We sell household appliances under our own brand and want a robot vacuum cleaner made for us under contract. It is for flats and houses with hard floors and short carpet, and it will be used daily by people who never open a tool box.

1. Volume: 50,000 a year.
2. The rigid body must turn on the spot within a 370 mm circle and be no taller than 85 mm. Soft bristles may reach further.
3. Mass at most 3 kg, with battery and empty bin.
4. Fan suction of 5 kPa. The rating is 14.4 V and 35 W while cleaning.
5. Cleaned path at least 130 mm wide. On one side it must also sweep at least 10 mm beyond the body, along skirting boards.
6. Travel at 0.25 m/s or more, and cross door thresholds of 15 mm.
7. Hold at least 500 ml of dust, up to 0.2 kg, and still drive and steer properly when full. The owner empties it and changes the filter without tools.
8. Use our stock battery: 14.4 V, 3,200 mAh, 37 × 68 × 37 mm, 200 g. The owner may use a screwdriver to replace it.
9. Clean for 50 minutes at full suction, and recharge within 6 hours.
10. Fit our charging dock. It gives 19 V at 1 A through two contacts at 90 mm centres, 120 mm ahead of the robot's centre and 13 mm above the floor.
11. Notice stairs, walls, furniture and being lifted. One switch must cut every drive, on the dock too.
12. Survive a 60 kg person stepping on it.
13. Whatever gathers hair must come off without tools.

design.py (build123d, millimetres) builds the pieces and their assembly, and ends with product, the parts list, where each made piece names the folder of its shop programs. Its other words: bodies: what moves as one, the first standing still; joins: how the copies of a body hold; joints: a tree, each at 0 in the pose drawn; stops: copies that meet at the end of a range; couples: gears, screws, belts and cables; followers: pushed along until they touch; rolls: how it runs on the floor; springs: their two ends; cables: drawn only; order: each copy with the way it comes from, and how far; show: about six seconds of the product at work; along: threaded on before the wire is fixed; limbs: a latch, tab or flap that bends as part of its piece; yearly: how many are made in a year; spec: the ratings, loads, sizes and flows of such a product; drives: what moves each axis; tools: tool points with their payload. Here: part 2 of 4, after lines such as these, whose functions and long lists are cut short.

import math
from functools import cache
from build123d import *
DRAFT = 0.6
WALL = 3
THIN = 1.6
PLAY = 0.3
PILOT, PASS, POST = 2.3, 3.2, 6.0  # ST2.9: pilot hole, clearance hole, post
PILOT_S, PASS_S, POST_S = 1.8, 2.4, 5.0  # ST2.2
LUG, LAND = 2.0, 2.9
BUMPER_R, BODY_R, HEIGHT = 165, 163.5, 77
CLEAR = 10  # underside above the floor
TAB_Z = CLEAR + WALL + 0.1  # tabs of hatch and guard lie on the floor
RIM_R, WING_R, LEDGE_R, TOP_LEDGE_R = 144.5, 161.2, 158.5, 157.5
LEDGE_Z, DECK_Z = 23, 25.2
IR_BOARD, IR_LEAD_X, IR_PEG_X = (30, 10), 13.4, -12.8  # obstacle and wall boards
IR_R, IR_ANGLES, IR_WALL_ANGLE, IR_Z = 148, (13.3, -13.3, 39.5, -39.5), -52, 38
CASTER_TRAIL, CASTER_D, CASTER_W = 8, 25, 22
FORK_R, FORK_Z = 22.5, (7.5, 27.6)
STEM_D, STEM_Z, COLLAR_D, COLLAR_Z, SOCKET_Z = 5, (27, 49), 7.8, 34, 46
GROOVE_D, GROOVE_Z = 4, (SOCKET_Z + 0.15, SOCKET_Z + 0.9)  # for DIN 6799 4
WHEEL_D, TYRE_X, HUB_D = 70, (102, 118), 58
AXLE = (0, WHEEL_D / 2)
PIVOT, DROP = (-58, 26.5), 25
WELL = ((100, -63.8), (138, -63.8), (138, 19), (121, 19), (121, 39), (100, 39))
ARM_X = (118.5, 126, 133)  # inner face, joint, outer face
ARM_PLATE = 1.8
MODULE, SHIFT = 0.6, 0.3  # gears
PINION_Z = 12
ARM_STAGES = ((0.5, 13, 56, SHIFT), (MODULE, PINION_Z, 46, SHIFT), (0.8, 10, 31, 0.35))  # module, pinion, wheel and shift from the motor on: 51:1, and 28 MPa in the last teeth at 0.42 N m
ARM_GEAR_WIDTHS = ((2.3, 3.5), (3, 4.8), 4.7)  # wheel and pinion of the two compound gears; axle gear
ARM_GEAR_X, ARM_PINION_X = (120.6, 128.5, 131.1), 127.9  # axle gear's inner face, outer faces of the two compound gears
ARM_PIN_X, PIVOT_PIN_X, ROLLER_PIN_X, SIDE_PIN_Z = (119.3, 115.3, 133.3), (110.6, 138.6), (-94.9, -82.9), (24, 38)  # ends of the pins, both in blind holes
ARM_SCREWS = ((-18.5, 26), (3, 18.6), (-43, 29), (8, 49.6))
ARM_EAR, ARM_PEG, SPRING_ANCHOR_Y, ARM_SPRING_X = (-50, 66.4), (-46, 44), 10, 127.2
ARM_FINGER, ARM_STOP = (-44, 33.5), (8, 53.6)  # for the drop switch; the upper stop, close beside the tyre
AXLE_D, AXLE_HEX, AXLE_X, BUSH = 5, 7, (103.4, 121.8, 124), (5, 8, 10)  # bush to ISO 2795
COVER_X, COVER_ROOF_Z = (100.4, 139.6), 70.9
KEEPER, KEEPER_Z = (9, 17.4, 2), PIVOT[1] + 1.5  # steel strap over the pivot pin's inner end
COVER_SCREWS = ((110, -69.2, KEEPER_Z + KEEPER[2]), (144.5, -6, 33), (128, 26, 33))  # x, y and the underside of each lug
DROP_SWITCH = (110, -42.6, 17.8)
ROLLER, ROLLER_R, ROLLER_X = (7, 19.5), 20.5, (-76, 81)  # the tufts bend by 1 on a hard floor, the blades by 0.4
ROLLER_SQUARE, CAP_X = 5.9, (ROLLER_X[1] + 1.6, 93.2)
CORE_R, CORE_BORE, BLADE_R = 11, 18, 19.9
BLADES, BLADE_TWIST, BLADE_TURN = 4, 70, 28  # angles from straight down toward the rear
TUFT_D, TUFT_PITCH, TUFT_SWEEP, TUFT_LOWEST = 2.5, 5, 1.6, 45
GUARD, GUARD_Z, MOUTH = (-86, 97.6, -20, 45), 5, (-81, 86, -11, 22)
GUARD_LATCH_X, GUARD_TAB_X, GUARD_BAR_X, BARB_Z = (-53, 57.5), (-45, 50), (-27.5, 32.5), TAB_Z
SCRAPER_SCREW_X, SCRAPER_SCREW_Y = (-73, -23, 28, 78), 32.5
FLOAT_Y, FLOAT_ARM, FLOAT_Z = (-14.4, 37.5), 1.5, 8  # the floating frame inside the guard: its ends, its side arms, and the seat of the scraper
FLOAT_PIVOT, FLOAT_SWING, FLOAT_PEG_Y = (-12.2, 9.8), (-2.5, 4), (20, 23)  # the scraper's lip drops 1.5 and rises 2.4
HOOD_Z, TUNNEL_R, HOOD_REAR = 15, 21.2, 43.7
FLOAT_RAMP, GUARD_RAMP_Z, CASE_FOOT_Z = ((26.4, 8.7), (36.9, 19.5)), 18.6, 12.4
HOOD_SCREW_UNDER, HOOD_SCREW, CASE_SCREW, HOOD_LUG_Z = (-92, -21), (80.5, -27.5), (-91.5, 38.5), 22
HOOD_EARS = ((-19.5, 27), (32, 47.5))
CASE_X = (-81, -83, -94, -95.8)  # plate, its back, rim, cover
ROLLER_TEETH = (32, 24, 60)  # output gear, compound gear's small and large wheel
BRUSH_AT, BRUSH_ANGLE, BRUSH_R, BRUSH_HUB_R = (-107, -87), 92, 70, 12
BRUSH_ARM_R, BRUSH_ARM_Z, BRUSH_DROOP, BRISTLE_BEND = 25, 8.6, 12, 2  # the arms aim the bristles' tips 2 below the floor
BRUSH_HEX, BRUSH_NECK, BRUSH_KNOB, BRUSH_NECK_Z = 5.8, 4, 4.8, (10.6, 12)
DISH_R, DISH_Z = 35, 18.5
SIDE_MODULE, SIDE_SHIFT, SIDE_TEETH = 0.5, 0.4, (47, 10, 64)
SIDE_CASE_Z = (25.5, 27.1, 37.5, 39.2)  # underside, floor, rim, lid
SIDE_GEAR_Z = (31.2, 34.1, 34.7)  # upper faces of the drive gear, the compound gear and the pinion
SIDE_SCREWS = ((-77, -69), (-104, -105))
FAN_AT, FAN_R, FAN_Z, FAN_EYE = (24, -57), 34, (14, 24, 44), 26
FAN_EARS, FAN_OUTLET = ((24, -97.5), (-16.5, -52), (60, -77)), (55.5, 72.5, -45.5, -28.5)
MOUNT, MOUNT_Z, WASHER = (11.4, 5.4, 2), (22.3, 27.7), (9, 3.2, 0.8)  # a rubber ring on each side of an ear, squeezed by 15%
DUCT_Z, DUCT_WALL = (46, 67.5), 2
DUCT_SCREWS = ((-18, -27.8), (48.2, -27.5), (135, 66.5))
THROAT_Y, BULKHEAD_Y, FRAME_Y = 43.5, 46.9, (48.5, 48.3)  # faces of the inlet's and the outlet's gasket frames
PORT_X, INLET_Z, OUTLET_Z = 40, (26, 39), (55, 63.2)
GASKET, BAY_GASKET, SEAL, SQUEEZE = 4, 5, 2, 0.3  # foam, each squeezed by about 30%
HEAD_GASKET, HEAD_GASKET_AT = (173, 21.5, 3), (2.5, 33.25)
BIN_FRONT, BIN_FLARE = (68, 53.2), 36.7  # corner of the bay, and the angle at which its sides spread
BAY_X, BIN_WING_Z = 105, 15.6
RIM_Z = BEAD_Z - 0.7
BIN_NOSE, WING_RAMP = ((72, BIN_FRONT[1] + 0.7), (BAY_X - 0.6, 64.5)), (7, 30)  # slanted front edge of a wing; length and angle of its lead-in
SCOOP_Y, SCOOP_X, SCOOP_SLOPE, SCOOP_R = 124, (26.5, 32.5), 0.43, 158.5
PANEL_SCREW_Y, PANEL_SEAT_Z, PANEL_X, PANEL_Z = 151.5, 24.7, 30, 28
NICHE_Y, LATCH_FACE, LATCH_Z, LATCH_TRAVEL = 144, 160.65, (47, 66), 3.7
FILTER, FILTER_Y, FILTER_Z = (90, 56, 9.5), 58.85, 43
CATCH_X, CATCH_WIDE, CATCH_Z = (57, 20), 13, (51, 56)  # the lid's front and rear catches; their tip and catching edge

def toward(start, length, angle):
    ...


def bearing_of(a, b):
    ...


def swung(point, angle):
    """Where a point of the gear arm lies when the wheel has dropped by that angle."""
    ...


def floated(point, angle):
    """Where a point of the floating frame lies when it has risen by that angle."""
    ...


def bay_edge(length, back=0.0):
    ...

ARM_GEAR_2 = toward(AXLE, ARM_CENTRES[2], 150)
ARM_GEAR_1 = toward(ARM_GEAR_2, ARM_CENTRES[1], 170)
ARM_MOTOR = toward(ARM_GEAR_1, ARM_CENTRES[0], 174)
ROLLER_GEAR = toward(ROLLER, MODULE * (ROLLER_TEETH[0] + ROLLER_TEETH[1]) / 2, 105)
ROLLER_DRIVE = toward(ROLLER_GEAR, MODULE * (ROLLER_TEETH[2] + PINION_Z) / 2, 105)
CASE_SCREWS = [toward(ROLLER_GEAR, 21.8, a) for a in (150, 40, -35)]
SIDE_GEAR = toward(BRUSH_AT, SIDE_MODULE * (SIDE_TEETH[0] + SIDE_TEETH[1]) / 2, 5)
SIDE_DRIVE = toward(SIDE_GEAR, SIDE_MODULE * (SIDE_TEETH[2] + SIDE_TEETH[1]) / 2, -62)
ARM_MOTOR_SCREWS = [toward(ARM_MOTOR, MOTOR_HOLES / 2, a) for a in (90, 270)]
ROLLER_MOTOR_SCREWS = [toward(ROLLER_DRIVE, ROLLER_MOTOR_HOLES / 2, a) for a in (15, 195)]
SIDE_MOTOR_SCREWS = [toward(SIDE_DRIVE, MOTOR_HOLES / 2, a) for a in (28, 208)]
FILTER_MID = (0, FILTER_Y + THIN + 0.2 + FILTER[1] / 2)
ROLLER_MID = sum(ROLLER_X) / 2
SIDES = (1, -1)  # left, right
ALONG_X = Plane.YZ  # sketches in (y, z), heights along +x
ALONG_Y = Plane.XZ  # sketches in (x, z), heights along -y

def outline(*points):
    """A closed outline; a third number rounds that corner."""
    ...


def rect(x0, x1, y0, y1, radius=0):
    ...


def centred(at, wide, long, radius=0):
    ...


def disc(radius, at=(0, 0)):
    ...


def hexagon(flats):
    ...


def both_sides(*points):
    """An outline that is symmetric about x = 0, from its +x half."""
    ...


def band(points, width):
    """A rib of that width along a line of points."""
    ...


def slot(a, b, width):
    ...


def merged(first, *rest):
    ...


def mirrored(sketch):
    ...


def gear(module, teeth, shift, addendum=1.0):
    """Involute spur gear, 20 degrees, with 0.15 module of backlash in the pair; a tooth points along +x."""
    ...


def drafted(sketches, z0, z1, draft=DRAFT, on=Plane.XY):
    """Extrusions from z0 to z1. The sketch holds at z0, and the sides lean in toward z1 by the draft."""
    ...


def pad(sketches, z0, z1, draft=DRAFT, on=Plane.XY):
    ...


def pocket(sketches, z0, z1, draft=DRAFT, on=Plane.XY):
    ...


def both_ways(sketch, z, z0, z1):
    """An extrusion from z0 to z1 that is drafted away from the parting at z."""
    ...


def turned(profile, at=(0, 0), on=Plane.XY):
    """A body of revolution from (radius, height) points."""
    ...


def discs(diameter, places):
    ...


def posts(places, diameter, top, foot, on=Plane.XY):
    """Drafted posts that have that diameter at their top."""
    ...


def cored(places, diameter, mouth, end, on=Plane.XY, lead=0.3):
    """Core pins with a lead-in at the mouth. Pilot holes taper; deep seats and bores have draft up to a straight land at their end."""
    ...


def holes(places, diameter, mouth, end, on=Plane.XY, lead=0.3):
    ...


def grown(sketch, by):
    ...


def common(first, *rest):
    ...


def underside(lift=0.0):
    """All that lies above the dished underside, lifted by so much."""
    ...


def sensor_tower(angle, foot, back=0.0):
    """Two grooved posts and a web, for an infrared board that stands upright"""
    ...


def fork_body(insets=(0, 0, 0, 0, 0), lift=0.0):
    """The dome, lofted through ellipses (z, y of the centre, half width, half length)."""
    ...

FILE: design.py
def make_caster_fork():
    axle, half, r = (CASTER_TRAIL, CASTER_D / 2), CASTER_W / 2 + 0.4, CASTER_D / 2 + 0.8

    def arch(more):
        side = disc(r + more, axle) + outline((axle[0] - r - more - 0.3, 0), (30, 0), (30, axle[1] + r + more), (axle[0], axle[1] + r + more), (axle[0] - r - more, axle[1]))
        return common(drafted(side, -20, 20, 0, ALONG_X)[0], drafted(centred((0, 0), 2 * (half + more) + 0.4, 80), 2, 30))

    with BuildPart() as fork:
        add(fork_body())
        proud = fork_body((-1.4, -1.4, -1.2, -0.5, 0.6))
        add([common(rib, proud) for rib in drafted([rect(x - 0.8, x + 0.8, -25, -5) for x in (-9.5, 0, 9.5)], 25, FORK_Z[0] + 0.5)])
        add(fork_body((1.3, 2, 1.9, 1.8, 1.8), 1.8) - [arch(1.8), *drafted(centred((0, axle[0]), 46, 6.4), 2, axle[1] + 3.2)], mode=Mode.SUBTRACT)
        posts([(0, 0)], STEM_D + 4, COLLAR_Z, 20)
        add(arch(0), mode=Mode.SUBTRACT)
        # The axle is pressed up into two slots
        seat = disc(1.49, axle) + outline((axle[0] - 1.9, 7), (axle[0] + 1.9, 7), (axle[0] + 1.32, axle[1] - 0.55), (axle[0] - 1.32, axle[1] - 0.55))
        add(common(drafted(seat, -17, 17, 0, ALONG_X)[0], drafted(centred((0, 0), 30.6, 60), 7, 16)), mode=Mode.SUBTRACT)
        holes([(0, 0)], STEM_D - 0.06, COLLAR_Z, STEM_Z[0] - 0.5)
    return fork.part


def make_caster_roller():
    r, half = CASTER_D / 2, CASTER_W / 2
    with BuildPart() as roller:
        with BuildSketch(Plane.XZ):
            with BuildLine():
                ThreePointArc((r - 3, -half + 0.4), (r, 0), (r - 3, half - 0.4))
                Polyline((r - 3, half - 0.4), (r - 4.4, half - 0.4), (r - 4.6, 1), (3.5, 1), (3.3, half), (2, half), (1.72, half - 0.3), (1.6, 0), (1.72, 0.3 - half), (2, -half),
                         (3.3, -half), (3.5, -1), (r - 4.6, -1), (r - 4.4, -half + 0.4), (r - 3, -half + 0.4))
            make_face()
        revolve(axis=Axis.Z)
    return roller.part


def make_caster_stem():
    r, (z0, z1) = STEM_D / 2, STEM_Z
    with BuildPart() as stem:
        add(turned([(0, z0), (r - 0.3, z0), (r, z0 + 0.3), (r, COLLAR_Z), (COLLAR_D / 2, COLLAR_Z), (COLLAR_D / 2, COLLAR_Z + 1), (r, COLLAR_Z + 1), (r, z1 - 0.3), (r - 0.3, z1), (0, z1)]))
        pocket(disc(STEM_D) - disc(GROOVE_D / 2), *GROOVE_Z, 0)
    return stem.part


# Gears: the axis is z

def make_pinion(module=MODULE, teeth=PINION_Z, shift=SHIFT, shaft=2.0):
    with BuildPart() as pinion:
        pad(gear(module, teeth, shift, 1 if teeth >= 12 else 0.85), 0, 3.3, 0)
        holes([(0, 0)], shaft - 0.05, 0, 4, lead=0.2)
    return pinion.part


def make_wheel_pinion():
    module, teeth, _, shift = ARM_STAGES[0]
    return make_pinion(module, teeth, shift)


def make_roller_pinion():
    return make_pinion(shaft=2.3)


def make_side_pinion():
    return make_pinion(SIDE_MODULE, SIDE_TEETH[1], SIDE_SHIFT)


def make_compound_gear(large, small, widths):
    """A wheel with a pinion on its hub, each as (module, teeth, shift); it turns on a 2 mm pin."""
    rim, hub = (module * teeth / 2 for module, teeth, _ in (large, small))
    root = hub - 1.25 * small[0]
    with BuildPart() as wheel:
        pad(gear(*large), 0, widths[0], 0)
        pad(gear(*small, 1 if small[1] >= 12 else 0.85), widths[0], sum(widths), 0)
        pocket(disc(rim - 2.6) - disc(hub + 2.2), widths[0], max(widths[0] - 1, 1.5), 0)
        if root > 5:
            pocket(disc(root - 1.7) - disc(2.6), 0, sum(widths) - 1.8)
        holes([(0, 0)], 2.1, 0, sum(widths) + 1, lead=0.2)
    return wheel.part


def make_arm_gear(k):
    """The wheel of stage k with the pinion of the next."""
    (module, _, teeth, shift), (next_module, pinion, _, next_shift) = ARM_STAGES[k:k + 2]
    return make_compound_gear((module, teeth, -shift), (next_module, pinion, next_shift), ARM_GEAR_WIDTHS[k])


def make_first_arm_gear():
    return make_arm_gear(0)


def make_second_arm_gear():
    return make_arm_gear(1)


def make_roller_gear():
    return make_compound_gear((MODULE, ROLLER_TEETH[2], -SHIFT), (MODULE, ROLLER_TEETH[1], 0), (3, 4.2))


def make_side_gear():
    return make_compound_gear((SIDE_MODULE, SIDE_TEETH[2], -SIDE_SHIFT), (SIDE_MODULE, SIDE_TEETH[1], SIDE_SHIFT), (2.5, 4.1))


def make_axle_gear():
    (module, _, teeth, shift), wide = ARM_STAGES[2], ARM_GEAR_WIDTHS[2]
    with BuildPart() as wheel:
        pad(gear(module, teeth, -shift), 0, wide, 0)
        pad(disc(4), 0, -0.2, 0)
        pocket(disc(9) - disc(6.2), wide, 2.2, 0)
        pocket(hexagon(AXLE_HEX + 0.04), AXLE_X[1] - ARM_GEAR_X[0], wide + 1, 0)
        pocket(disc(AXLE_D / 2 + 0.03), -1, wide, 0)
    return wheel.part


# Wheel modules: arms and covers are built for the left side, in the robot's frame

def arm_lobes(wall):
    return [disc(r + wall, at) for r, at in ((11.4, ARM_MOTOR), (14.7, ARM_GEAR_1), (14.7, ARM_GEAR_2), (13.5, AXLE))]


def arm_half(face):
    """One half of the gear case, from the joint to that face."""
    web = outline((PIVOT[0] - 3.4, PIVOT[1]), (PIVOT[0], PIVOT[1] - 3.4), (ARM_SCREWS[2][0], ARM_SCREWS[2][1] - 2.6), (-38, 33), ARM_MOTOR, (-61, 46))
    core = outline((-53.5, 26), (-46.5, 27.3), (-46, 34.4), (-55, 36.2), (-59.3, 39.3), (-59.7, 31), (-55.5, 30))
    floor = face + math.copysign(ARM_PLATE, ARM_X[1] - face) + 0.3 * (face > ARM_X[1])
    pad(merged(*arm_lobes(THIN), web, disc(3.7, PIVOT), *discs(5.8, ARM_SCREWS)), ARM_X[1], face, on=ALONG_X)
    pocket([merged(*arm_lobes(0)), core], ARM_X[1], floor, on=ALONG_X)
    holes([PIVOT], 3.15, face, ARM_X[1], ALONG_X)


def make_left_arm_case():
    floor = ARM_X[0] + ARM_PLATE
    with BuildPart() as case:
        arm_half(ARM_X[0])
        posts([AXLE], BUSH[1] + 4, floor - BUSH[2] - 0.8, floor - 1, ALONG_X)  # reaches into the wheel
        posts([ARM_FINGER], 3, DROP_SWITCH[0] + 3, ARM_X[0] + 1, ALONG_X)  # presses the drop switch's lever
        pad(rect(ARM_STOP[0] - 2, ARM_STOP[0] + 2, ARM_SCREWS[3][1] + 1.5, ARM_STOP[1]), ARM_X[0], ARM_X[0] + 2.8, 0, ALONG_X)  # upper stop
        posts([ARM_GEAR_1], 4.6, ARM_GEAR_X[2] - sum(ARM_GEAR_WIDTHS[0]) - 0.2, floor - 1, ALONG_X)
        posts([ARM_GEAR_2], 4.6, ARM_GEAR_X[1] - sum(ARM_GEAR_WIDTHS[1]) - 0.2, floor - 1, ALONG_X)
        posts([ARM_GEAR_2], 5, ARM_PIN_X[1] - 1.2, floor - 1, ALONG_X)  # the second pin's seat reaches into the wheel too
        add(cored([AXLE], BUSH[1] - 0.04, floor, floor - BUSH[2], ALONG_X) + drafted(disc(3, AXLE), 100, floor, 0, ALONG_X)
            + [s for at, x in zip((ARM_GEAR_1, ARM_GEAR_2), ARM_PIN_X) for s in drafted(disc(0.99, at), x, ARM_X[1], 0, ALONG_X)]
            + drafted(discs(2.7, ARM_MOTOR_SCREWS) + [disc(3.3, ARM_MOTOR)], ARM_X[0] - 1, ARM_X[1], 0, ALONG_X)
            + cored(ARM_SCREWS, PILOT_S, ARM_X[1], ARM_X[0] + 0.9, ALONG_X), mode=Mode.SUBTRACT)
    return case.part


def make_left_arm_lid():
    floor = ARM_X[2] - 1.5
    with BuildPart() as lid:
        arm_half(ARM_X[2])
        ear = merged(disc(3.2, ARM_EAR), outline((ARM_EAR[0] - 3, ARM_EAR[1]), (ARM_EAR[0] - 5, 59), (ARM_EAR[0] + 4, 60), (ARM_EAR[0] + 3, ARM_EAR[1])))
        pad(ear - disc(1.1, ARM_EAR) - band([ARM_EAR, toward(ARM_EAR, 5, 140)], 1.2), ARM_X[1], 2 * ARM_SPRING_X - ARM_X[1], 0, ALONG_X)  # an open hook for the spring
        posts([ARM_PEG], 3.9, COVER_X[1] - THIN - 0.5, ARM_X[2] - 1, ALONG_X)  # stop peg
        posts([ARM_GEAR_1], 4.6, ARM_GEAR_X[2] + 0.1, floor + 1, ALONG_X)
        posts([ARM_GEAR_2], 4.6, ARM_GEAR_X[1] + 0.1, floor + 1, ALONG_X)
        pad(discs(4.6, [ARM_GEAR_1, ARM_GEAR_2]), ARM_X[2], ARM_PIN_X[2] + 1.1, 10, ALONG_X)
        add(cored([ARM_GEAR_1], 2.04, ARM_GEAR_X[2] + 0.1, ARM_PIN_X[2] + 0.1, ALONG_X) + cored([ARM_GEAR_2], 2.04, ARM_GEAR_X[1] + 0.1, ARM_PIN_X[2] + 0.1, ALONG_X)
            + drafted(discs(PASS_S, ARM_SCREWS), ARM_X[1], ARM_X[2] + 1, -DRAFT, ALONG_X), mode=Mode.SUBTRACT)
    return lid.part


def cover_body(wall):
    """The wheel cover's outside, or with no wall its inside; it widens toward the robot's middle."""
    y0, y1, foot = WELL[0][1] - wall, WELL[-1][1] + wall, DECK_Z + 0.7 if wall else 10
    side = outline((y0, foot), (y1, foot), (y1, COVER_ROOF_Z + wall, 36 + wall), (y0, COVER_ROOF_Z + wall, 5 + wall))
    whole = drafted(side, COVER_X[1] - THIN + wall, COVER_X[0] - (not wall), -DRAFT, ALONG_X)[0]
    return whole - drafted(rect(WELL[2][1] + wall, 60, 0, 90), WELL[3][0] + wall, 145, -DRAFT, ALONG_X)


def lug_relief():
    """The corner of the front lug gives way to the side brush's gear case."""
    x, y, z = COVER_X[0] - 1, WELL[0][1] - 2.6, COVER_SCREWS[0][2]
    return drafted(outline((x, y), (x + 1, y), (x + 7.3, y - 7), (x, y - 7)), z - 1, z + LUG + 1, 0)


def spring_window():
    """Through the cover's roof: the spring is laid in from above and drawn onto the arm's hook."""
    return drafted(rect(ARM_SPRING_X - 4.5, ARM_SPRING_X + 4.5, ARM_EAR[0] - 5, SPRING_ANCHOR_Y + 0.3, 1), COVER_ROOF_Z - 1.6, COVER_ROOF_Z + 4, -DRAFT)


def make_left_wheel_cover():
    inner = COVER_X[1] - THIN
    stop = swung(ARM_PEG, DROP + 2 * math.degrees(math.asin(2.25 / math.dist(PIVOT, ARM_PEG))))
    with BuildPart() as cover:
        add(cover_body(THIN))
        add(cover_body(0), mode=Mode.SUBTRACT)
        pad(disc(3.7, PIVOT), COVER_X[1], ARM_X[2] + 0.2, on=ALONG_X)
        holes([PIVOT], 2.98, ARM_X[2] + 0.2, PIVOT_PIN_X[1], ALONG_X)
        # Lower stop, upper stop and the spring's anchor
        posts([stop], 5, ARM_X[2] + 0.5, inner + 1, ALONG_X)
        pad(rect(ARM_STOP[0] - 3.5, WELL[2][1] + 0.5, ARM_STOP[1], ARM_STOP[1] + 3), ARM_X[0] + 0.3, inner + 1, -DRAFT, ALONG_X)
        pad(rect(ARM_STOP[0] + 2, ARM_STOP[0] + 4.2, ARM_STOP[1] + 2, 62), ARM_X[0] + 1.5, inner + 1, -DRAFT, ALONG_X)
        pad(outline((SPRING_ANCHOR_Y, 61.5), (SPRING_ANCHOR_Y + 2.2, 61.5), (SPRING_ANCHOR_Y + 2.2, 70.5), (SPRING_ANCHOR_Y, 71)), ARM_SPRING_X - 4, inner + 1, -DRAFT, ALONG_X)
        pocket(centred((SPRING_ANCHOR_Y + 1, ARM_EAR[1]), 4, 1.4), ARM_SPRING_X + 0.5, ARM_SPRING_X - 5, -DRAFT, ALONG_X)
        # Three lugs with open slots
        lugs = (((-72.8, WELL[0][1] - 1), COVER_X[0], 4.6), ((-10.5, -1.5), inner + 1, 4), ((WELL[2][1] + 1, 30.5), WELL[3][0] + 1, 4))
        for (x, y, z), ((y0, y1), start, past) in zip(COVER_SCREWS, lugs):
            lug = drafted(rect(y0, y1, z, z + LUG), x, start, -DRAFT, ALONG_X) + drafted(rect(y0, y1, z, z + LUG), x, x + past, on=ALONG_X)
            add(merged(*lug) - drafted(disc(PASS / 2, (x, y)) + outline((x, y - PASS / 2), (x + 6, y - PASS / 2 - 0.2), (x + 6, y + PASS / 2 + 0.2), (x, y + PASS / 2)), z - 2, z + 4, 0))
        add(lug_relief() + spring_window(), mode=Mode.SUBTRACT)
        # The pivot keeper is pushed into a slot of the front wall, which bears on it
        x, _, z = COVER_SCREWS[0]
        pocket(rect(WELL[0][1] - 2.2, WELL[0][1] + 1, KEEPER_Z + 0.04, z), x + KEEPER[0] / 2, COVER_X[0] - 1, -DRAFT, ALONG_X)
    return cover.part


def make_pivot_keeper():
    """Clamped under the cover's front lug, its shoulders against the front wall; it holds the pivot pin down in its cradle.
    With 60 kg on the robot's top it takes 165 N and 160 MPa."""
    (wide, long, thick), shoulder = KEEPER, WELL[0][1] - COVER_SCREWS[0][1] + 0.2
    with BuildPart() as keeper:
        pad(both_sides((wide / 2, -3.7, 3.5), (wide / 2, shoulder, 0.5), (wide / 2 + 2, shoulder, 1), (wide / 2 + 2, long - 3.7, 1)), 0, thick, 0)
        pocket(disc(PASS / 2), -1, thick + 1, 0)
    return keeper.part


def make_right_arm_case():
    return mirror(make_left_arm_case(), Plane.YZ)


def make_right_arm_lid():
    return mirror(make_left_arm_lid(), Plane.YZ)


def make_right_wheel_cover():
    return mirror(make_left_wheel_cover(), Plane.YZ)


def make_axle():
    """Built from its knurled tip up to its hexagon head."""
    tip, neck, head, end = 0, 6, AXLE_X[1] - AXLE_X[0], AXLE_X[2] - AXLE_X[0]
    with BuildPart() as axle:
        add(turned([(0, tip), (1.95, tip), (2.25, 0.3), (2.25, neck), (AXLE_D / 2 - 0.025, neck + 0.4), (AXLE_D / 2 - 0.025, head), (0, head)]))
        pad(hexagon(AXLE_HEX), head, end, 0)
    return axle.part


def wheel_keys(more=0.0):
    return [Rot(0, 0, 60 * k) * rect(HUB_D / 2 - 1, HUB_D / 2 + 0.9 + more, -1.5 - more, 1.5 + more) for k in range(6)]


def make_wheel_hub():
    """Built from its smooth inner face outward."""
    wide = TYRE_X[1] - TYRE_X[0] - 0.4
    with BuildPart() as hub:
        pad(merged(disc(HUB_D / 2), *wheel_keys()), 0, wide)
        pocket(disc(HUB_D / 2 - 2), 1.8, wide + 1, -DRAFT)
        pad([Rot(0, 0, 60 * k + 30) * rect(8, HUB_D / 2 - 1, -0.6, 0.6) for k in range(6)], 1, 9)  # spokes and hair labyrinth
        pad(disc(8.7) - disc(7.2), 1, wide - 0.2)
        posts([(0, 0)], 8.4, 7.1, 1)
        holes([(0, 0)], 4.44, 7.1, AXLE_X[0] - TYRE_X[0] - 0.2)
    return hub.part


def tyre_bore(half):
    pocket(merged(disc(HUB_D / 2 - 0.7), *wheel_keys()), -half - 1, half + 1, 0)


def make_block_tyre():
    """Two staggered rows of twenty blocks."""
    half, r = (TYRE_X[1] - TYRE_X[0]) / 2, WHEEL_D / 2
    blocks = [Rot(0, 0, 18 * k) * outline((r - 3, -3.6), (r + 1, -2.8), (r + 1, 2.8), (r - 3, 3.6)) for k in range(20)]
    row = merged(disc(r - 1.8), *blocks) & disc(r)
    with BuildPart() as tyre:
        pad(row, 0, half, 0)
        pad(Rot(0, 0, 9) * row, 0, -half, 0)
        tyre_bore(half)
    return tyre.part


def make_chevron_tyre():
    """Thirty-two chevrons between two rows of slanted blocks."""
    half, r = (TYRE_X[1] - TYRE_X[0]) / 2, WHEEL_D / 2
    chevron = outline((0.6, -3), (-1.6, 0), (0.6, 3), (3, 3), (1.2, 0), (3, -3))
    shoulders = [outline((-2.6, s * 4.4), (-1.2, s * 6.7), (2.8, s * 6.7), (1.4, s * 4.4)) for s in SIDES]
    tread = drafted([chevron, *shoulders], r - 0.1, r - 1.45, -25, Plane.YZ)
    with BuildPart() as tyre:
        add(turned([(HUB_D / 2 - 2, -half), (r - 1.1, -half, 0.6), (r - 1.1, half, 0.6), (HUB_D / 2 - 2, half)]))
        add([block.rotate(Axis.Z, k * 360 / 32) for k in range(32) for block in tread])
        tyre_bore(half)
    return tyre.part


# Main roller: its own axis is z, and angle 0 points at the floor

CORE_HALF = (ROLLER_X[1] - ROLLER_X[0]) / 2 - 2


def blade_angle(z):
    return BLADE_TWIST * z / (2 * CORE_HALF) - 180 / BLADES


def tuft_places():
    """Two V-shaped rows as (z, angle); a tuft is left out where a blade crosses."""
    row = [(s * TUFT_PITCH * (k + 0.5), TUFT_SWEEP * (TUFT_PITCH * (k + 0.5) - TUFT_LOWEST)) for k in range(15) for s in SIDES]
    pitch = 360 / BLADES
    return [(z, a + turn) for turn in (0, 180) for z, a in row if abs((a - BLADE_TURN - blade_angle(z) + pitch / 2) % pitch - pitch / 2) > 12.5]


def tuft_give(angle):
    """How far the floor presses back a tuft at that angle."""
    down, aside = math.cos(math.radians(angle)), abs(math.sin(math.radians(angle)))
    return max(0, ROLLER_R * down + TUFT_D / 2 * aside - ROLLER[1])


def make_roller_core(drilled=True):
    bore = CORE_BORE / 2
    end = [(bore, CORE_HALF - 6.5), (bore, CORE_HALF - 0.4), (bore + 0.4, CORE_HALF), (CORE_R, CORE_HALF)]
    with BuildPart() as core:
        add(turned([(bore - 0.7, 0), *end, *[(r, -z) for r, z in reversed(end)]]))
        for s in SIDES:  # keys for the plugs
            pad(rect(bore - 1.2, bore + 0.5, -0.8, 0.8), s * (CORE_HALF - 0.5), 0, -DRAFT)
        if drilled:
            add([Rot(0, 0, a) * drafted(disc(TUFT_D / 2 - 0.05, (0, z)), 6, CORE_R + 1, 0, ALONG_X)[0] for z, a in tuft_places()], mode=Mode.SUBTRACT)
    return core.part


def make_roller_blades():
    """Four helical blades between two rings, notched where the guard's bars pass."""
    section = Rot(0, 0, blade_angle(-CORE_HALF)) * outline((CORE_R - 1, -0.9), (BLADE_R, -0.55), (BLADE_R, 0.55), (CORE_R - 1, 0.9))
    blade = Solid.extrude_linear_with_rotation(Pos(0, 0, -CORE_HALF) * section, (0, 0, -CORE_HALF), (0, 0, 2 * CORE_HALF), BLADE_TWIST)
    with BuildPart() as blades:
        add([blade.rotate(Axis.Z, k * 360 / BLADES) for k in range(BLADES)] + [s for way in SIDES for s in drafted(disc(CORE_R + 1.3), way * CORE_HALF, way * (CORE_HALF - 2), 0)])
        pocket(disc(CORE_R), -CORE_HALF - 1, CORE_HALF + 1, 0)
        for x in GUARD_BAR_X:
            pocket(disc(ROLLER_R + 1) - disc(CORE_R + 1.1), x - ROLLER_MID - 1.6, x - ROLLER_MID + 1.6, 0)
    return blades.part


def roller_plug(hub):
    add(turned([(0, 0), (CORE_R, 0), (CORE_R, 2), (CORE_BORE / 2 - 0.05, 2), (CORE_BORE / 2 - 0.05, 5), (CORE_BORE / 2 - 0.2, 8), (7.3, 8), (7.2, 2), (hub, 2), (hub - 0.1, 10), (0, 10)]))
    pocket(rect(6.5, 10, -0.9, 0.9), 2, 9, -DRAFT)


def make_drive_plug():
    with BuildPart() as plug:
        roller_plug(5.7)
        pocket(centred((0, 0), ROLLER_SQUARE + 0.1, ROLLER_SQUARE + 0.1, 0.6), 7.8, -1, -DRAFT)
    return plug.part


def make_idle_plug():
    with BuildPart() as plug:
        roller_plug(3.3)
        holes([(0, 0)], 2.98, 0, 8.5)
    return plug.part


def make_bearing_cap():
    """The head of the roller's pin keeps it on."""
    long = CAP_X[1] - CAP_X[0]
    with BuildPart() as cap:
        pad(disc(10), 0, 1.8, 0)
        pad(centred((0, 0), 14, 14, 1.5), 1.8, long)
        pocket(centred((0, 0), 11, 11, 0.5), long, 1.8)
        posts([(0, 0)], 6.4, 5.7, 1)
        holes([(0, 0)], 3.15, 0, 6.5)
    return cap.part


def make_roller_drive_gear():
    """Gear, journal for the 688 bearing, and the square that turns the roller: 5.5 of it is in the socket, with 0.3 of play so that the roller tilts out."""
    with BuildPart() as wheel:
        pad(gear(MODULE, ROLLER_TEETH[0], 0), 0, 3.8, 0)
        add(turned([(0, 3.8), (5, 3.8), (5, 4.2), (4.01, 4.2), (4.01, 4.2 + LAND), (3.96, 10.2), (0, 10.2)]))
        pad(centred((0, 0), ROLLER_SQUARE, ROLLER_SQUARE, 0.7), 10.2, 19.7)
        chamfer(wheel.edges().group_by(Axis.Z)[-1], 0.4)
        pad(disc(2.3), 19.7, 21, 25)
        pocket(disc(1.7), 0, 18.5, 1)
    return wheel.part


def tunnel(wall):
    y, z, r = *ROLLER, TUNNEL_R + wall
    foot, rear = (HOOD_Z, HOOD_REAR + 0.2) if wall else (HOOD_Z - 3, GUARD[3] + 5)
    return outline((y - r - 0.3, foot), (rear, foot), (rear - 0.3, z + r), (y - r, z + r, r))

def hood_body():
    return common(drafted(tunnel(2), MOUTH[0], MOUTH[1] + 5, 0, ALONG_X)[0], drafted(rect(-100, MOUTH[1] + 2.2, -40, 60), HOOD_Z, 50))


def guard_ramp(lift=0.0):
    """The upper face of the guard's own ramp, from behind the floating frame to the sill of the inlet, as a line (y, z)."""
    return (FLOAT_Y[1] + 0.15, GUARD_RAMP_Z + lift), (HOOD_REAR, INLET_Z[0] + 0.3 + lift)


def make_brush_housing():
    y, z = ROLLER
    with BuildPart() as hood:
        add(hood_body())
        # Front flange, the boss of the screw from below, and the cup that drops over its post
        pad(merged(rect(MOUTH[0], MOUTH[1] + 2, -22.8, -14), band([(MOUTH[0] + 1, HOOD_SCREW_UNDER[1]), HOOD_SCREW_UNDER], 3.6)), HOOD_Z, HOOD_Z + 2, 0)
        posts([HOOD_SCREW_UNDER], POST, HOOD_Z + 8.8, HOOD_Z)
        pad(disc(4.8, HOOD_SCREW), HOOD_Z, HOOD_LUG_Z + LUG)
        # Ears for the gear case, and the pocket of the bearing cap
        for (ear_y, ear_z), y0, y1, foot in zip(HOOD_EARS, (-22.6, 28), (-10, 36), (HOOD_Z + 1, z + TUNNEL_R + 1)):
            ear = drafted(rect(MOUTH[0] - 1, MOUTH[0] + 1.95, y0, y1), ear_z + 3, foot, -DRAFT)[0]
            add(ear.split(ALONG_X.offset(MOUTH[0])))
        pad(rect(MOUTH[1] + 1, 95.3, y - 9.1, y + 9.1), HOOD_Z, z + 9.2)
        # Tunnel, with two vanes that lead the air to the bin's inlet
        vanes = drafted([band([(x, 29.5), (math.copysign(PORT_X + 1, x), HOOD_REAR - 0.8)], 1.5) for x in (MOUTH[0] + 1, MOUTH[1] + 1)], z + TUNNEL_R + 1, HOOD_Z)
        toe, top = (floated(p, FLOAT_SWING[1] + 0.7) for p in FLOAT_RAMP)
        above_ramp = drafted(outline(toe, top, (41, top[1] + 0.3), guard_ramp(0.6)[1], (50, 33), (50, 50), (toe[0], 50)), -100, 100, 0, ALONG_X)
        room = common(drafted(tunnel(0), MOUTH[0] - 1, MOUTH[1] + 5, 0, ALONG_X)[0], drafted(rect(-100, MOUTH[1] + 0.2, -40, 60), HOOD_Z - 3, 50))
        add(room - [common(vane, above_ramp) for vane in vanes], mode=Mode.SUBTRACT)
        notches = [disc(PASS_S / 2, p) + outline((p[0] - PASS_S / 2, p[1]), (p[0] + PASS_S / 2, p[1]), (p[0] + 1.3, p[1] + 4), (p[0] - 1.3, p[1] + 4)) for p in HOOD_EARS]
        add(drafted(rect(MOUTH[1] - 1, CAP_X[1] + 0.25, y - 7.2, y + 7.2), HOOD_Z - 1, z + 7.1) + drafted(notches, MOUTH[0] - 1, MOUTH[0] + 3, 0, ALONG_X)
            + drafted(disc(3.15, HOOD_SCREW), HOOD_Z - 1, HOOD_LUG_Z) + drafted(disc(PASS / 2, HOOD_SCREW), HOOD_Z, 30, 0)
            + cored([HOOD_SCREW_UNDER], PILOT, HOOD_Z, HOOD_Z + 10), mode=Mode.SUBTRACT)
    return hood.part


def case_lobes(wall):
    return [disc(r + wall, at) for r, at in ((10.6, ROLLER), (18.9, ROLLER_GEAR), (11.3, ROLLER_DRIVE))]


def make_roller_gear_case():
    face, back, rim, _ = CASE_X
    with BuildPart() as case:
        ears = [slot(p, q, 6) for p, q in zip(HOOD_EARS, ((-10, 27), (HOOD_EARS[1][0], 38)))]
        pad(merged(tunnel(2), rect(-15, 44.8, CASE_FOOT_Z, 20), *ears), face, back, on=ALONG_X)
        pad(merged(*case_lobes(1.45), *discs(5.4, CASE_SCREWS)), face, rim, on=ALONG_X)
        posts(HOOD_EARS, POST_S + 0.4, back - 5.5, back + 1, ALONG_X)
        pocket(merged(*case_lobes(0)), rim, back, on=ALONG_X)
        # Seat of the 688 bearing, and the boss of the gear's pin
        pad(disc(11, ROLLER), back + 1, face - 5, on=ALONG_X)
        pad(disc(9.5, ROLLER), face, face + 1.2, 3, ALONG_X)
        posts([ROLLER_GEAR], 4.6, face - 5.3, back + 1, ALONG_X)
        x, y = CASE_SCREW
        lug = merged(*drafted(centred((y, HOOD_LUG_Z + LUG / 2), 9, LUG), x, back + 1, -DRAFT, ALONG_X), *drafted(centred((y, HOOD_LUG_Z + LUG / 2), 9, LUG), x, x - 4, on=ALONG_X))
        add(lug - drafted(disc(PASS / 2, CASE_SCREW) + outline((x, y - PASS / 2), (x - 6, y - PASS / 2 - 0.2), (x - 6, y + PASS / 2 + 0.2), (x, y + PASS / 2)), 20, 30, 0))
        seat = turned([(0, face - 5.3), (8.6, face - 5.3), (8.25, face - 4.7), (8.05, face - 2.5), (8.05, face), (0, face)], ROLLER, ALONG_X)
        add([seat] + drafted(disc(6.8, ROLLER), face - 0.5, face + 2, -3, ALONG_X)
            + drafted([disc(5.1, ROLLER_DRIVE), *discs(2.7, ROLLER_MOTOR_SCREWS)], face + 2, rim, 0, ALONG_X) + cored([ROLLER_GEAR], 1.98, face - 5.3, ROLLER_PIN_X[1], ALONG_X, 0.2)
            + cored(CASE_SCREWS, PILOT_S, rim, back - 1, ALONG_X) + cored(HOOD_EARS, PILOT_S, face, back - 6, ALONG_X), mode=Mode.SUBTRACT)
    return case.part


def make_roller_gear_cover():
    _, _, rim, outer = CASE_X
    with BuildPart() as cover:
        pad(merged(*case_lobes(1.3), *discs(5.4, CASE_SCREWS)), rim, outer, 0, ALONG_X)
        pad(disc(2.3, ROLLER_GEAR), rim, rim + 0.3, 0, ALONG_X)
        add(cored([ROLLER_GEAR], 2.04, rim + 0.3, ROLLER_PIN_X[0] - 0.1, ALONG_X, 0.2) + drafted(discs(PASS_S, CASE_SCREWS), rim + 1, outer - 1, 0, ALONG_X), mode=Mode.SUBTRACT)
    return cover.part


def guard_side(wall):
    """The guard's section (y, z): a flat sole between two slopes."""
    y0, y1, top = GUARD[2] + wall, GUARD[3] - wall, CLEAR + 2 + wall
    return outline((y0, top), (y0 + 0.1, CLEAR + wall / 2), (-13 + wall / 3, GUARD_Z + wall, 4), (37 - wall / 3, GUARD_Z + wall, 4), (y1 - 0.1, CLEAR + wall / 2), (y1, top))


def guard_body(wall=0.0):
    return common(drafted(guard_side(wall), -100, 100, 0, ALONG_X)[0], drafted(rect(GUARD[0] + wall, GUARD[1] - wall, -40, 60), CLEAR + 4, 0))


def latch_notches():
    return [rect(x - 8.5, x + 8.5, 40.4, 50) for x in GUARD_LATCH_X]


def float_pin_holes():
    """In the guard's left and right side; the left pin goes in through a wider hole in the outer wall"""
    return (drafted(disc(0.992, FLOAT_PIVOT), MOUTH[1] - 1, MOUTH[1] + 7, 0, ALONG_X) + drafted(disc(1.15, FLOAT_PIVOT), MOUTH[1] + 7, GUARD[1] + 1, 0, ALONG_X),
            drafted(disc(0.992, FLOAT_PIVOT), MOUTH[0] + 1, GUARD[0] - 1, 0, ALONG_X))


def float_bores():
    return [drafted(disc(1.1, FLOAT_PIVOT), x + s, x - 5 * s, 0, ALONG_X) for x, s in ((MOUTH[1], 1), (MOUTH[0], -1))]


def make_brush_guard():
    """The outer frame, with the latches."""
    (toe_y, toe_z), (top_y, top_z) = guard_ramp()
    x0, x1, y0, y1 = MOUTH[0], MOUTH[1], FLOAT_Y[0] - PLAY, FLOAT_Y[1] + 0.4
    with BuildPart() as guard:
        add(guard_body())
        add(guard_body(2), mode=Mode.SUBTRACT)
        # Lips that meet the housing and the gear case, the seats of the floating frame's pins, and the saddle under the bearing cap
        pad(rect(x0, x1 + 2, y0 - 1.8, y0 - 0.1), GUARD_Z + 3.3, HOOD_Z - 0.2)
        pad([rect(x1 + 0.3, x1 + 2, *y) for y in ((y0 + 1, ROLLER[0] - 9.5), (ROLLER[0] + 9.5, FLOAT_PEG_Y[0] - 0.7), (FLOAT_PEG_Y[1] + 0.7, y1))], GUARD_Z + 1.5, HOOD_Z - 0.2)
        pad(rect(x0 - 1.9, x0 - 0.2, FLOAT_PEG_Y[1] + 0.7, y1), GUARD_Z + 1.5, CASE_FOOT_Z - 0.2)
        pad([rect(a, b, y0 - 0.5, FLOAT_PIVOT[0] + 2.4) for a, b in ((GUARD[0] + 1, x0 - 0.05), (x1 + 0.05, x1 + 5))], GUARD_Z + 2, CLEAR + 2)
        pad([rect(x1 + 1, 92.5, y - 0.8, y + 0.8) for y in (ROLLER[0] - 4, ROLLER[0] + 4)], GUARD_Z + 1, ROLLER[1] - 7.05)
        pocket(rect(x0, x1, y0, 50), GUARD_Z - 1, CLEAR + 3, 0)
        pocket(disc(12.4, ROLLER), GUARD[0] - 1, x0, 0, ALONG_X)
        add([s for side in float_pin_holes() for s in side], mode=Mode.SUBTRACT)
        # Rear bar; on it a wall, and the ramp that leads the dust over the sill
        pad(outline((y1, 7.6), (GUARD[3] - 0.1, CLEAR + 0.2), (GUARD[3] - 0.1, CLEAR + 1.7), (y1 - 0.05, CLEAR + 1.8)), x0 - 1.5, x1 + 1.5, 0, ALONG_X)
        pocket(latch_notches(), GUARD_Z, CLEAR + 3, 1)
        ramp = outline((y1 - 0.02, CLEAR), (40.5, CLEAR), (40.62, 19.9), (top_y, top_z - 2.5), (top_y, top_z), (toe_y, toe_z))
        add(common(drafted(ramp, x0, x1, 0, ALONG_X)[0], drafted(rect(x0 + 0.2, x1 - 0.2, 0, 60), CLEAR - 1, 30)))
        # Two barbed latches hang from the ramp; two tabs stand in front
        latch = outline((top_y - 1.1, 8), (top_y - 0.05, 8), (top_y + 0.05, BARB_Z), (GUARD[3] + 1.1, BARB_Z), (GUARD[3] + 1.1, BARB_Z + 0.8), (top_y + 0.1, BARB_Z + 4.4),
                        (top_y, top_z - 2.5), (top_y - 1.27, top_z - 2.5))
        for x in GUARD_LATCH_X:
            pad(latch, x - 7, x + 7, 0, ALONG_X)
        for x in GUARD_TAB_X:
            pad(outline((GUARD[2] - 1.7, TAB_Z), (GUARD[2], TAB_Z), (GUARD[2], 11.5), (GUARD[2] + 1.9, 11.5), (GUARD[2] + 1.9, TAB_Z + 1.5), (GUARD[2], TAB_Z + 1.5), (GUARD[2] - 1.7, TAB_Z + 0.6)), x - 5, x + 5, 0, ALONG_X)
    return guard.part


def make_floating_frame():
    """It trails from two pins in the guard and rests on the floor with its scraper."""
    x0, x1, (y0, y1), (toe, top) = MOUTH[0] + PLAY, MOUTH[1] - PLAY, FLOAT_Y, FLOAT_RAMP
    screws = [(x, SCRAPER_SCREW_Y) for x in SCRAPER_SCREW_X]
    within = lambda section, a, b: common(drafted(section, a - 1, b + 1, 0, ALONG_X)[0], both_ways(rect(a, b, -30, 50), FLOAT_Z, 0, 30))
    front = outline((y0 + 0.05, 6.2), (MOUTH[2] - 0.05, 4.4), (MOUTH[2], FLOAT_Z), (MOUTH[2] - 0.8, 9.8), (y0 + 0.05, 9.8), (y0, FLOAT_Z))
    arm = outline((y0 + 0.05, 6.2), (MOUTH[2] - 0.05, 4.4), (y1 - 0.5, 4.4), (y1, FLOAT_Z), (y1 - 0.1, 9.8), (20, 9.8), (14, 7.6), (0, 7.6), (-10, 9.8), (y0 + 0.05, 9.8), (y0, FLOAT_Z))
    boss = outline((y0, FLOAT_Z), (y0 + 1, 7), (-10, 7), (-9.95, FLOAT_Z), (-10, 12, 1), (y0 + 0.05, 12, 1))
    with BuildPart() as frame:
        # Front bar, side arms and the bosses of the pins
        add([within(front, x0, x1), within(arm, x0, x0 + FLOAT_ARM), within(arm, x1 - FLOAT_ARM, x1), within(boss, x0, x0 + 4), within(boss, x1 - 4, x1)])
        # Dust ramp, hollow from below, with the bosses of the scraper's screws
        hollow = outline((toe[0] + 2.2, FLOAT_Z - 1), (y1 - 1.6, FLOAT_Z - 1), (y1 - 2, top[1] - 3.6), (toe[0] + 2.2, toe[1] + 0.1))
        hollow = common(drafted(hollow, x0, x1, 0, ALONG_X)[0], drafted(rect(x0 + 2, x1 - 2, 0, 60), FLOAT_Z - 2, 30)) - drafted([slot(p, (p[0], y1), POST_S) for p in screws], FLOAT_Z - 1, 30, -1.5)
        add(within(outline((toe[0], FLOAT_Z), (y1, FLOAT_Z), top, toe), x0, x1) - hollow)
        # Two cross bars keep cords out of the roller
        for x in GUARD_BAR_X:
            pad(band([(MOUTH[2] - 2, 6.7), (MOUTH[2] + 6, 4.4), (15, 4.4), (toe[0] + 1.8, 10.3)], 2), x - 0.8, x + 0.8, 0, ALONG_X)
        # A peg at each side stops it on the guard's sole, and under the gear case or the housing
        drop, rise = ((FLOAT_PEG_Y[1] - FLOAT_PIVOT[0]) * math.sin(math.radians(a)) for a in FLOAT_SWING)
        for a, b, ceiling in ((x0 - 1.9, x0 + 1, CASE_FOOT_Z), (x1 - 1, x1 + 2.2, HOOD_Z)):
            pad(rect(a, b, *FLOAT_PEG_Y), GUARD_Z + 2 - drop, ceiling - rise)
        add([s for side in float_bores() for s in side] + cored(screws, PILOT_S, FLOAT_Z, 13.1), mode=Mode.SUBTRACT)
    return frame.part


def make_scraper():
    """A rubber lip that runs along the floor behind the roller; its rear edge wipes the guard's wall."""
    x0, x1, _, y = MOUTH
    side = outline((y - 0.6, 0), (y + 0.4, 0), (26.8, 6.85), (FLOAT_Y[1] + 0.35, 6.85), (FLOAT_Y[1] + 0.35, FLOAT_Z), (26.2, FLOAT_Z), (y - 0.6, 0.9))
    with BuildPart() as scraper:
        pad(side, x0 + FLOAT_ARM + 0.4, x1 - FLOAT_ARM - 0.4, 0, ALONG_X)
        pocket(discs(4.8, [(x, SCRAPER_SCREW_Y) for x in SCRAPER_SCREW_X]), 6, 9, 0)
    return scraper.part


def make_scraper_strip():
    x0, x1, _, _ = MOUTH
    screws = [(x, SCRAPER_SCREW_Y) for x in SCRAPER_SCREW_X]
    side = outline((26.5, GUARD_Z), (FLOAT_Y[1] - 0.5, GUARD_Z, 0.8), (FLOAT_Y[1] - 0.4, 7), (27.2, 7), (26.5, 6))
    with BuildPart() as strip:
        pad(side, x0 + FLOAT_ARM + 0.5, x1 - FLOAT_ARM - 0.5, 0, ALONG_X)
        pad(discs(4.5, screws), 7, FLOAT_Z, 0)  # collars limit the rubber's squeeze
        pocket(discs(4.4, screws), GUARD_Z - 1, GUARD_Z + 0.9, 0)
        pocket(discs(PASS_S, screws), GUARD_Z, 9, 0)
    return strip.part


# Side brush

def side_lobes(wall):
    return [disc(r + wall, at) for r, at in ((12.45, BRUSH_AT), (16.75, SIDE_GEAR), (11.4, SIDE_DRIVE))]


def side_ears():
    return [slot(p, toward(p, 6, bearing_of(p, SIDE_GEAR)), 7.6) for p in SIDE_SCREWS]


def make_side_gear_case():
    under_z, floor, rim, _ = SIDE_CASE_Z
    with BuildPart() as case:
        pad(merged(*side_lobes(1.4)), rim, under_z)
        pad(side_ears(), rim, rim - LUG, 0)
        pocket(merged(*side_lobes(0)), rim, floor)
        posts([BRUSH_AT], 10.4, DISH_Z + WALL + PLAY, floor + 0.2)
        posts([SIDE_GEAR], 4.4, floor + 0.3, under_z + 1)
        posts([SIDE_GEAR], 4.4, SIDE_PIN_Z[0] - 1, under_z + 1)
        add(cored([BRUSH_AT], 7.15, floor + 0.2, DISH_Z) + cored([SIDE_GEAR], 1.98, floor + 0.3, SIDE_PIN_Z[0], lead=0.2) + drafted(discs(PASS, SIDE_SCREWS), rim - 3, rim + 1, 0), mode=Mode.SUBTRACT)
    return case.part


def make_side_gear_lid():
    _, _, rim, top = SIDE_CASE_Z
    with BuildPart() as lid:
        pad(merged(*side_lobes(1.4), *side_ears(), Rot(0, 0, IR_WALL_ANGLE) * centred((0, 2 - IR_R), IR_BOARD[1] + 4.6, 9.4)), rim, top, 0)
        posts([SIDE_GEAR], 4.6, rim - 3.3, rim + 1)
        posts([toward(BRUSH_AT, 4, 185)], 2.4, SIDE_GEAR_Z[0] + 0.2, rim + 1)  # takes the push when a brush is fitted
        add(sensor_tower(IR_WALL_ANGLE, IR_Z - 0.4).moved(Location((0, 0, top - IR_Z))))
        add(cored([SIDE_GEAR], 2.04, rim - 3.3, SIDE_PIN_Z[1] + 0.1) + drafted(discs(PASS, SIDE_SCREWS) + discs(2.7, SIDE_MOTOR_SCREWS) + [disc(3.3, SIDE_DRIVE)], rim - 1, top + 1, 0), mode=Mode.SUBTRACT)
    return lid.part


def make_side_drive_gear():
    """Gear, journal, and the hexagon and knob for the brush, from the gear's upper face down."""
    (low, high), neck, knob = (SIDE_GEAR_Z[0] - z for z in BRUSH_NECK_Z), BRUSH_NECK / 2, BRUSH_KNOB / 2
    with BuildPart() as wheel:
        pad(gear(SIDE_MODULE, SIDE_TEETH[0], -SIDE_SHIFT), 0, 3.8, 0)
        add(turned([(0, 3.8), (3.5, 3.8), (3.5, 10.4), (3.42, 14.2), (0, 14.2)]))
        pad(hexagon(BRUSH_HEX), 14.2, high)
        add(turned([(0, high), (neck, high), (neck, low - 0.2), (knob, low + 0.1), (knob, low + 0.7), (neck - 0.3, low + 2), (0, low + 2)]))
        pocket(disc(9.3) - disc(5), 0, 1.8, 0)
        pocket(disc(1.5), 0, high - 1.5)
    return wheel.part


def brush_arm(k):
    """The plane at the end of one arm; its z runs out along the bristles."""
    droop = math.radians(BRUSH_DROOP)
    return Plane(Rot(0, 0, 120 * k) * Plane((BRUSH_ARM_R, 0, BRUSH_ARM_Z), x_dir=(0, 1, 0), z_dir=(math.cos(droop), 0, -math.sin(droop))).location)


def make_bristle_bundle(free=False):
    """As it lies on the floor, which bends its tip up; free, it is straight."""
    section, long = centred((0, 0), 5, 2, 0.9), (BRUSH_R - BRUSH_ARM_R) / math.cos(math.radians(BRUSH_DROOP))
    with BuildPart() as bundle:
        pad(section, -10, long if free else 0, 0)
        if not free:
            sweep(section, Edge.make_tangent_arc((0, 0, 0), (0, 0, 1), (0, BRISTLE_BEND, long)))
    return bundle.part


def make_side_brush_hub():
    r, top = BRUSH_HUB_R, DISH_Z - 1.5
    with BuildPart() as hub:
        with BuildSketch(Plane.XZ):
            with BuildLine():
                ThreePointArc((0, 5.5), (7, 6.7), (r, 10))
                Polyline((r, 10), (r - 0.15, top), (r - 2.2, top), (r - 2.4, 11.2), (4.9, 8.6), (4.8, top), (0, top), (0, 5.5))
            make_face()
        revolve(axis=Axis.Z)
        add([s for k in range(3) for s in drafted(centred((0, 0), 6.6, 4, 1.2), -14.6, 0, 0, brush_arm(k))])
        add([s for k in range(3) for s in drafted(centred((0, 0), 5, 2, 0.9), -10, 1, 0, brush_arm(k))], mode=Mode.SUBTRACT)
        # A sliding hexagon with a lead-in; below it a bead snaps over the knob by 0.3 and lets go at about 15 N
        (low, high), bead, room = BRUSH_NECK_Z, BRUSH_NECK / 2 + 0.1, BRUSH_KNOB / 2 + 0.1
        pocket(hexagon(BRUSH_HEX + 0.05), high - 0.1, top + 1, -DRAFT)
        add([turned([(0, low - 2.2), (room, low - 2.2), (room, low - 0.1), (bead, low + 0.2), (bead, low + 0.7), (room + 0.2, high - 0.1), (0, high - 0.1)]),
             turned([(0, top - 1.2), (2.6, top - 1.2), (3.8, top), (3.8, top + 1), (0, top + 1)])], mode=Mode.SUBTRACT)
    return hub.part


# Air path

def throat_plan():
    return outline((44, THROAT_Y), (-44, THROAT_Y), (-44, 34, 8), (12, -75, 12), (44, -75, 16))


def exhaust_plan():
    """From the blower's outlet, behind the left wheel, to the slots in the skirt."""
    return outline((52.5, -48.5, 3), (75.5, -48.5, 3), (75.5, -10), (95, 39.7, 8), (124, 39.7, 8), (146, 24, 12), (175, 24), (175, 61), (105, 61), (78, 51.5), (52.5, 24, 20))


def make_duct_tray():
    z0, z1 = DUCT_Z
    x0, x1, y0, y1 = FAN_OUTLET
    with BuildPart() as tray:
        pad([throat_plan(), exhaust_plan()], z0, z1)
        lugs = [slot(p, q, 8) for p, q in zip(DUCT_SCREWS[::2], ((-9, -23), (135, 58)))]
        pad(lugs + [rect(43, 53.5, -33, 20)], z0, z0 + LUG, 0)
        pocket([grown(throat_plan(), -DUCT_WALL), grown(exhaust_plan(), -DUCT_WALL)], z0 + DUCT_WALL, z1 + 1, -DRAFT)
        add(drafted(disc(WING_R - 0.7), z0, z1 + 1), mode=Mode.INTERSECT)
        pocket(rect(-PORT_X, PORT_X, 38, 48), OUTLET_Z[0], z1 + 1, -DRAFT)
        pocket([disc(FAN_EYE / 2, FAN_AT), rect(x0, x1, y0, y1, 2), *discs(PASS, DUCT_SCREWS)], z0 - 1, z0 + LUG + 1, 0)
    return tray.part


def make_duct_lid():
    z = DUCT_Z[1]
    with BuildPart() as lid:
        pad(merged(throat_plan(), exhaust_plan(), rect(43, 53.5, -12, 20)) & disc(WING_R - 0.8), z + DUCT_WALL, z)
        pad(grown(throat_plan(), -DUCT_WALL + 0.15) - grown(throat_plan(), -DUCT_WALL - 1), z, z - 1.5, 0)  # locates it for welding
        pad(rect(-PORT_X, PORT_X, THROAT_Y - 2.7, THROAT_Y - 0.2), z, OUTLET_Z[1])
    return lid.part


def make_gasket(window, thickness):
    with BuildPart() as gasket:
        with BuildSketch():
            RectangleRounded(2 * (PORT_X + thickness), window[1] - window[0] + 2 * thickness, thickness)
            RectangleRounded(2 * PORT_X, window[1] - window[0], 2, mode=Mode.SUBTRACT)
        extrude(amount=thickness)
    return gasket.part


def make_inlet_gasket():
    return make_gasket(INLET_Z, BAY_GASKET)


def make_outlet_gasket():
    return make_gasket(OUTLET_Z, BAY_GASKET)


def make_head_gasket():
    """On the bulkhead's front face; the housing's roof, ends and vanes and the guard's ramp press into it."""
    with BuildPart() as gasket:
        with BuildSketch():
            RectangleRounded(*HEAD_GASKET[:2], 2)
            with Locations((-HEAD_GASKET_AT[0], HEAD_GASKET_AT[1] - sum(INLET_Z) / 2)):
                RectangleRounded(2 * PORT_X, INLET_Z[1] - INLET_Z[0], 2, mode=Mode.SUBTRACT)
        extrude(amount=HEAD_GASKET[2])
    return gasket.part


def make_port_gasket():
    return make_gasket(OUTLET_Z, GASKET)


def make_filter_seal():
    with BuildPart() as seal:
        with BuildSketch():
            RectangleRounded(*FILTER[:2], 2)
            RectangleRounded(FILTER[0] - 6.2, FILTER[1] - 6.2, 1, mode=Mode.SUBTRACT)
        extrude(amount=SEAL)
    return seal.part


def make_lid_seal():
    """One piece for the rim of the dust chamber and the rim of the filter frame."""
    with BuildPart() as seal:
        pad(chamber_ring(0, 3.2), 0, SEAL, 0)
        pad(rect(-FILTER[0] / 2 - 2.3, FILTER[0] / 2 + 2.3, BIN_FRONT[1] + 1, FILTER_Y + FILTER[1] + 4.1, 1), 0, SEAL, 0)
        pocket(centred(FILTER_MID, FILTER[0] - 1.8, FILTER[1] - 1.8, 1), -1, SEAL + 1, 0)
    return seal.part


def make_blower_gasket():
    x0, x1, y0, y1 = FAN_OUTLET
    with BuildPart() as gasket:
        pad(merged(disc(FAN_EYE / 2 + 5, FAN_AT), rect(x0 - 3.2, x1 + 3.2, y0 - 3.2, y1 + 3.2, 3), band([FAN_AT, (x0, y0 + 2)], 8)), 0, 3, 0)
        pocket([disc(FAN_EYE / 2, FAN_AT), rect(x0, x1, y0, y1, 2)], -1, 4, 0)
    return gasket.part


def make_ring(outer, inner, thickness):
    with BuildPart() as ring:
        with BuildSketch():
            Circle(outer / 2)
            Circle(inner / 2, mode=Mode.SUBTRACT)
        extrude(amount=thickness)
    return ring.part


def make_blower_mount():
    return make_ring(*MOUNT)


def make_roller_felt():
    return make_ring(16, 3, 1.5)


def make_brush_felt():
    return make_ring(18, 7, 1.5)


def make_sheet(wide, long, thickness):
    with BuildPart() as sheet:
        with BuildSketch():
            RectangleRounded(wide, long, 2)
        extrude(amount=thickness)
    return sheet.part


def make_battery_pad():
    return make_sheet(20, 50, 2)


def make_filter_mesh():
    return make_sheet(*FILTER[:2], 0.5)


def make_inlet_flap():
    return make_sheet(2 * PORT_X + 4, INLET_Z[1] - INLET_Z[0] + 5, 0.5)


# Bin

def bin_plan():
    corner = (BAY_X - 0.6 - bay_edge(0, 1.2)[0]) / math.cos(math.radians(BIN_FLARE))
    return (both_sides(*BIN_NOSE, bay_edge(corner, 1.2), bay_edge(100, 1.2), (148, 190)) & disc(BODY_R - 0.6)).face()


def bin_lean(z):
    """How far the bin's drafted walls stand out at that height."""
    return (z - CLEAR + 1) * math.tan(math.radians(DRAFT))


def chamber_plan(inset):
    """The dust chamber at its rim, so far inside its outer face."""
    return grown(bin_plan(), bin_lean(RIM_Z) - inset) - rect(0.3 - PANEL_X - inset, PANEL_X - 0.3 + inset, NICHE_Y - 0.55 - inset, 170)


def chamber_ring(outer, inner):
    return chamber_plan(outer) - chamber_plan(inner)


def bin_body(wall=0.0):
    """The bin's outside, or its inside behind that wall; two wings with ramped noses slide onto the chassis' rails."""
    whole = common(drafted(grown(bin_plan(), -wall) if wall else bin_plan(), CLEAR - 1, RIM_Z + wall, -DRAFT)[0], underside(wall))
    wing = outline(bay_edge(-3 - wall, 0.6 + wall), bay_edge(47 - wall, 0.6 + wall), (112, 70), (112, 45), (62, 45))
    edge, (long, angle) = bearing_of(*BIN_NOSE), WING_RAMP
    ramp = Plane(Pos(*toward(BIN_NOSE[0], long + wall / 4, edge + 90), BIN_WING_Z + wall) * Rot(0, 0, edge) * Rot(-angle, 0, 0))
    room = merged(*drafted(wing, CLEAR - 1, BIN_WING_Z + wall), drafted(wing, CLEAR - 1, 30)[0].split(ramp, Keep.BOTTOM))
    return whole - [room, room.mirror(Plane.YZ)]


def scoop(wall=0.0):
    """The finger recess under the latch."""
    sides = drafted(both_sides((SCOOP_X[0] + wall, SCOOP_Y - 4), (SCOOP_X[1] + 5 + wall, SCOOP_Y + 42)), CLEAR - 1, 32, 20)[0]
    slope = drafted(outline((110, 0), (170, 0), *[(y, CLEAR + 1.1 * wall + SCOOP_SLOPE * (y - SCOOP_Y)) for y in (170, 110)]), -50, 50, 0, ALONG_X)
    return common(sides, slope) if wall else common(sides, slope, drafted(disc(SCOOP_R + 0.8), CLEAR - 1, 32, 1))


def bin_ports():
    return drafted([rect(-PORT_X, PORT_X, *z, 2) for z in (INLET_Z, OUTLET_Z)], -BIN_FRONT[1] + 2, -BIN_FRONT[1] - 4, on=ALONG_Y)


def catch_faces():
    """The bin's front wall and the niche's wall at the height of the catches, each as (x of the catch, y, the way it faces)."""
    return (CATCH_X[0], BIN_NOSE[0][1] - bin_lean(CATCH_Z[1]), -1), (CATCH_X[1], NICHE_Y - bin_lean(CATCH_Z[1]), 1)


def catch_windows():
    """Through the lid's front and rear catches."""
    return [drafted(mirrored(rect(x - 4, x + 4, CATCH_Z[1] - 0.05, CATCH_Z[1] + 4)), -y + way, -y - 3 * way, 0, ALONG_Y) for x, y, way in catch_faces()]


def filter_seats():
    """Ribs on which the filter frame stands, with upstands beside and behind it"""
    side, rear = FILTER[0] / 2 + THIN + 0.5, FILTER_Y + FILTER[1] + 2 * THIN + 0.65
    ribs = ((rect(side - 3.5, side + 1, 62, 63.2), FILTER_Z), (rect(side, side + 1.2, BIN_FRONT[1], 63.2), FILTER_Z + 7),
            (rect(PANEL_X - 4, PANEL_X - 2.8, rear - 5, rear + 1), FILTER_Z), (rect(PANEL_X - 4.1, PANEL_X - 2.7, rear, NICHE_Y - 1), FILTER_Z + 10))
    return [s for plan, top in ribs for s in drafted(mirrored(plan), top, CLEAR, -DRAFT)]
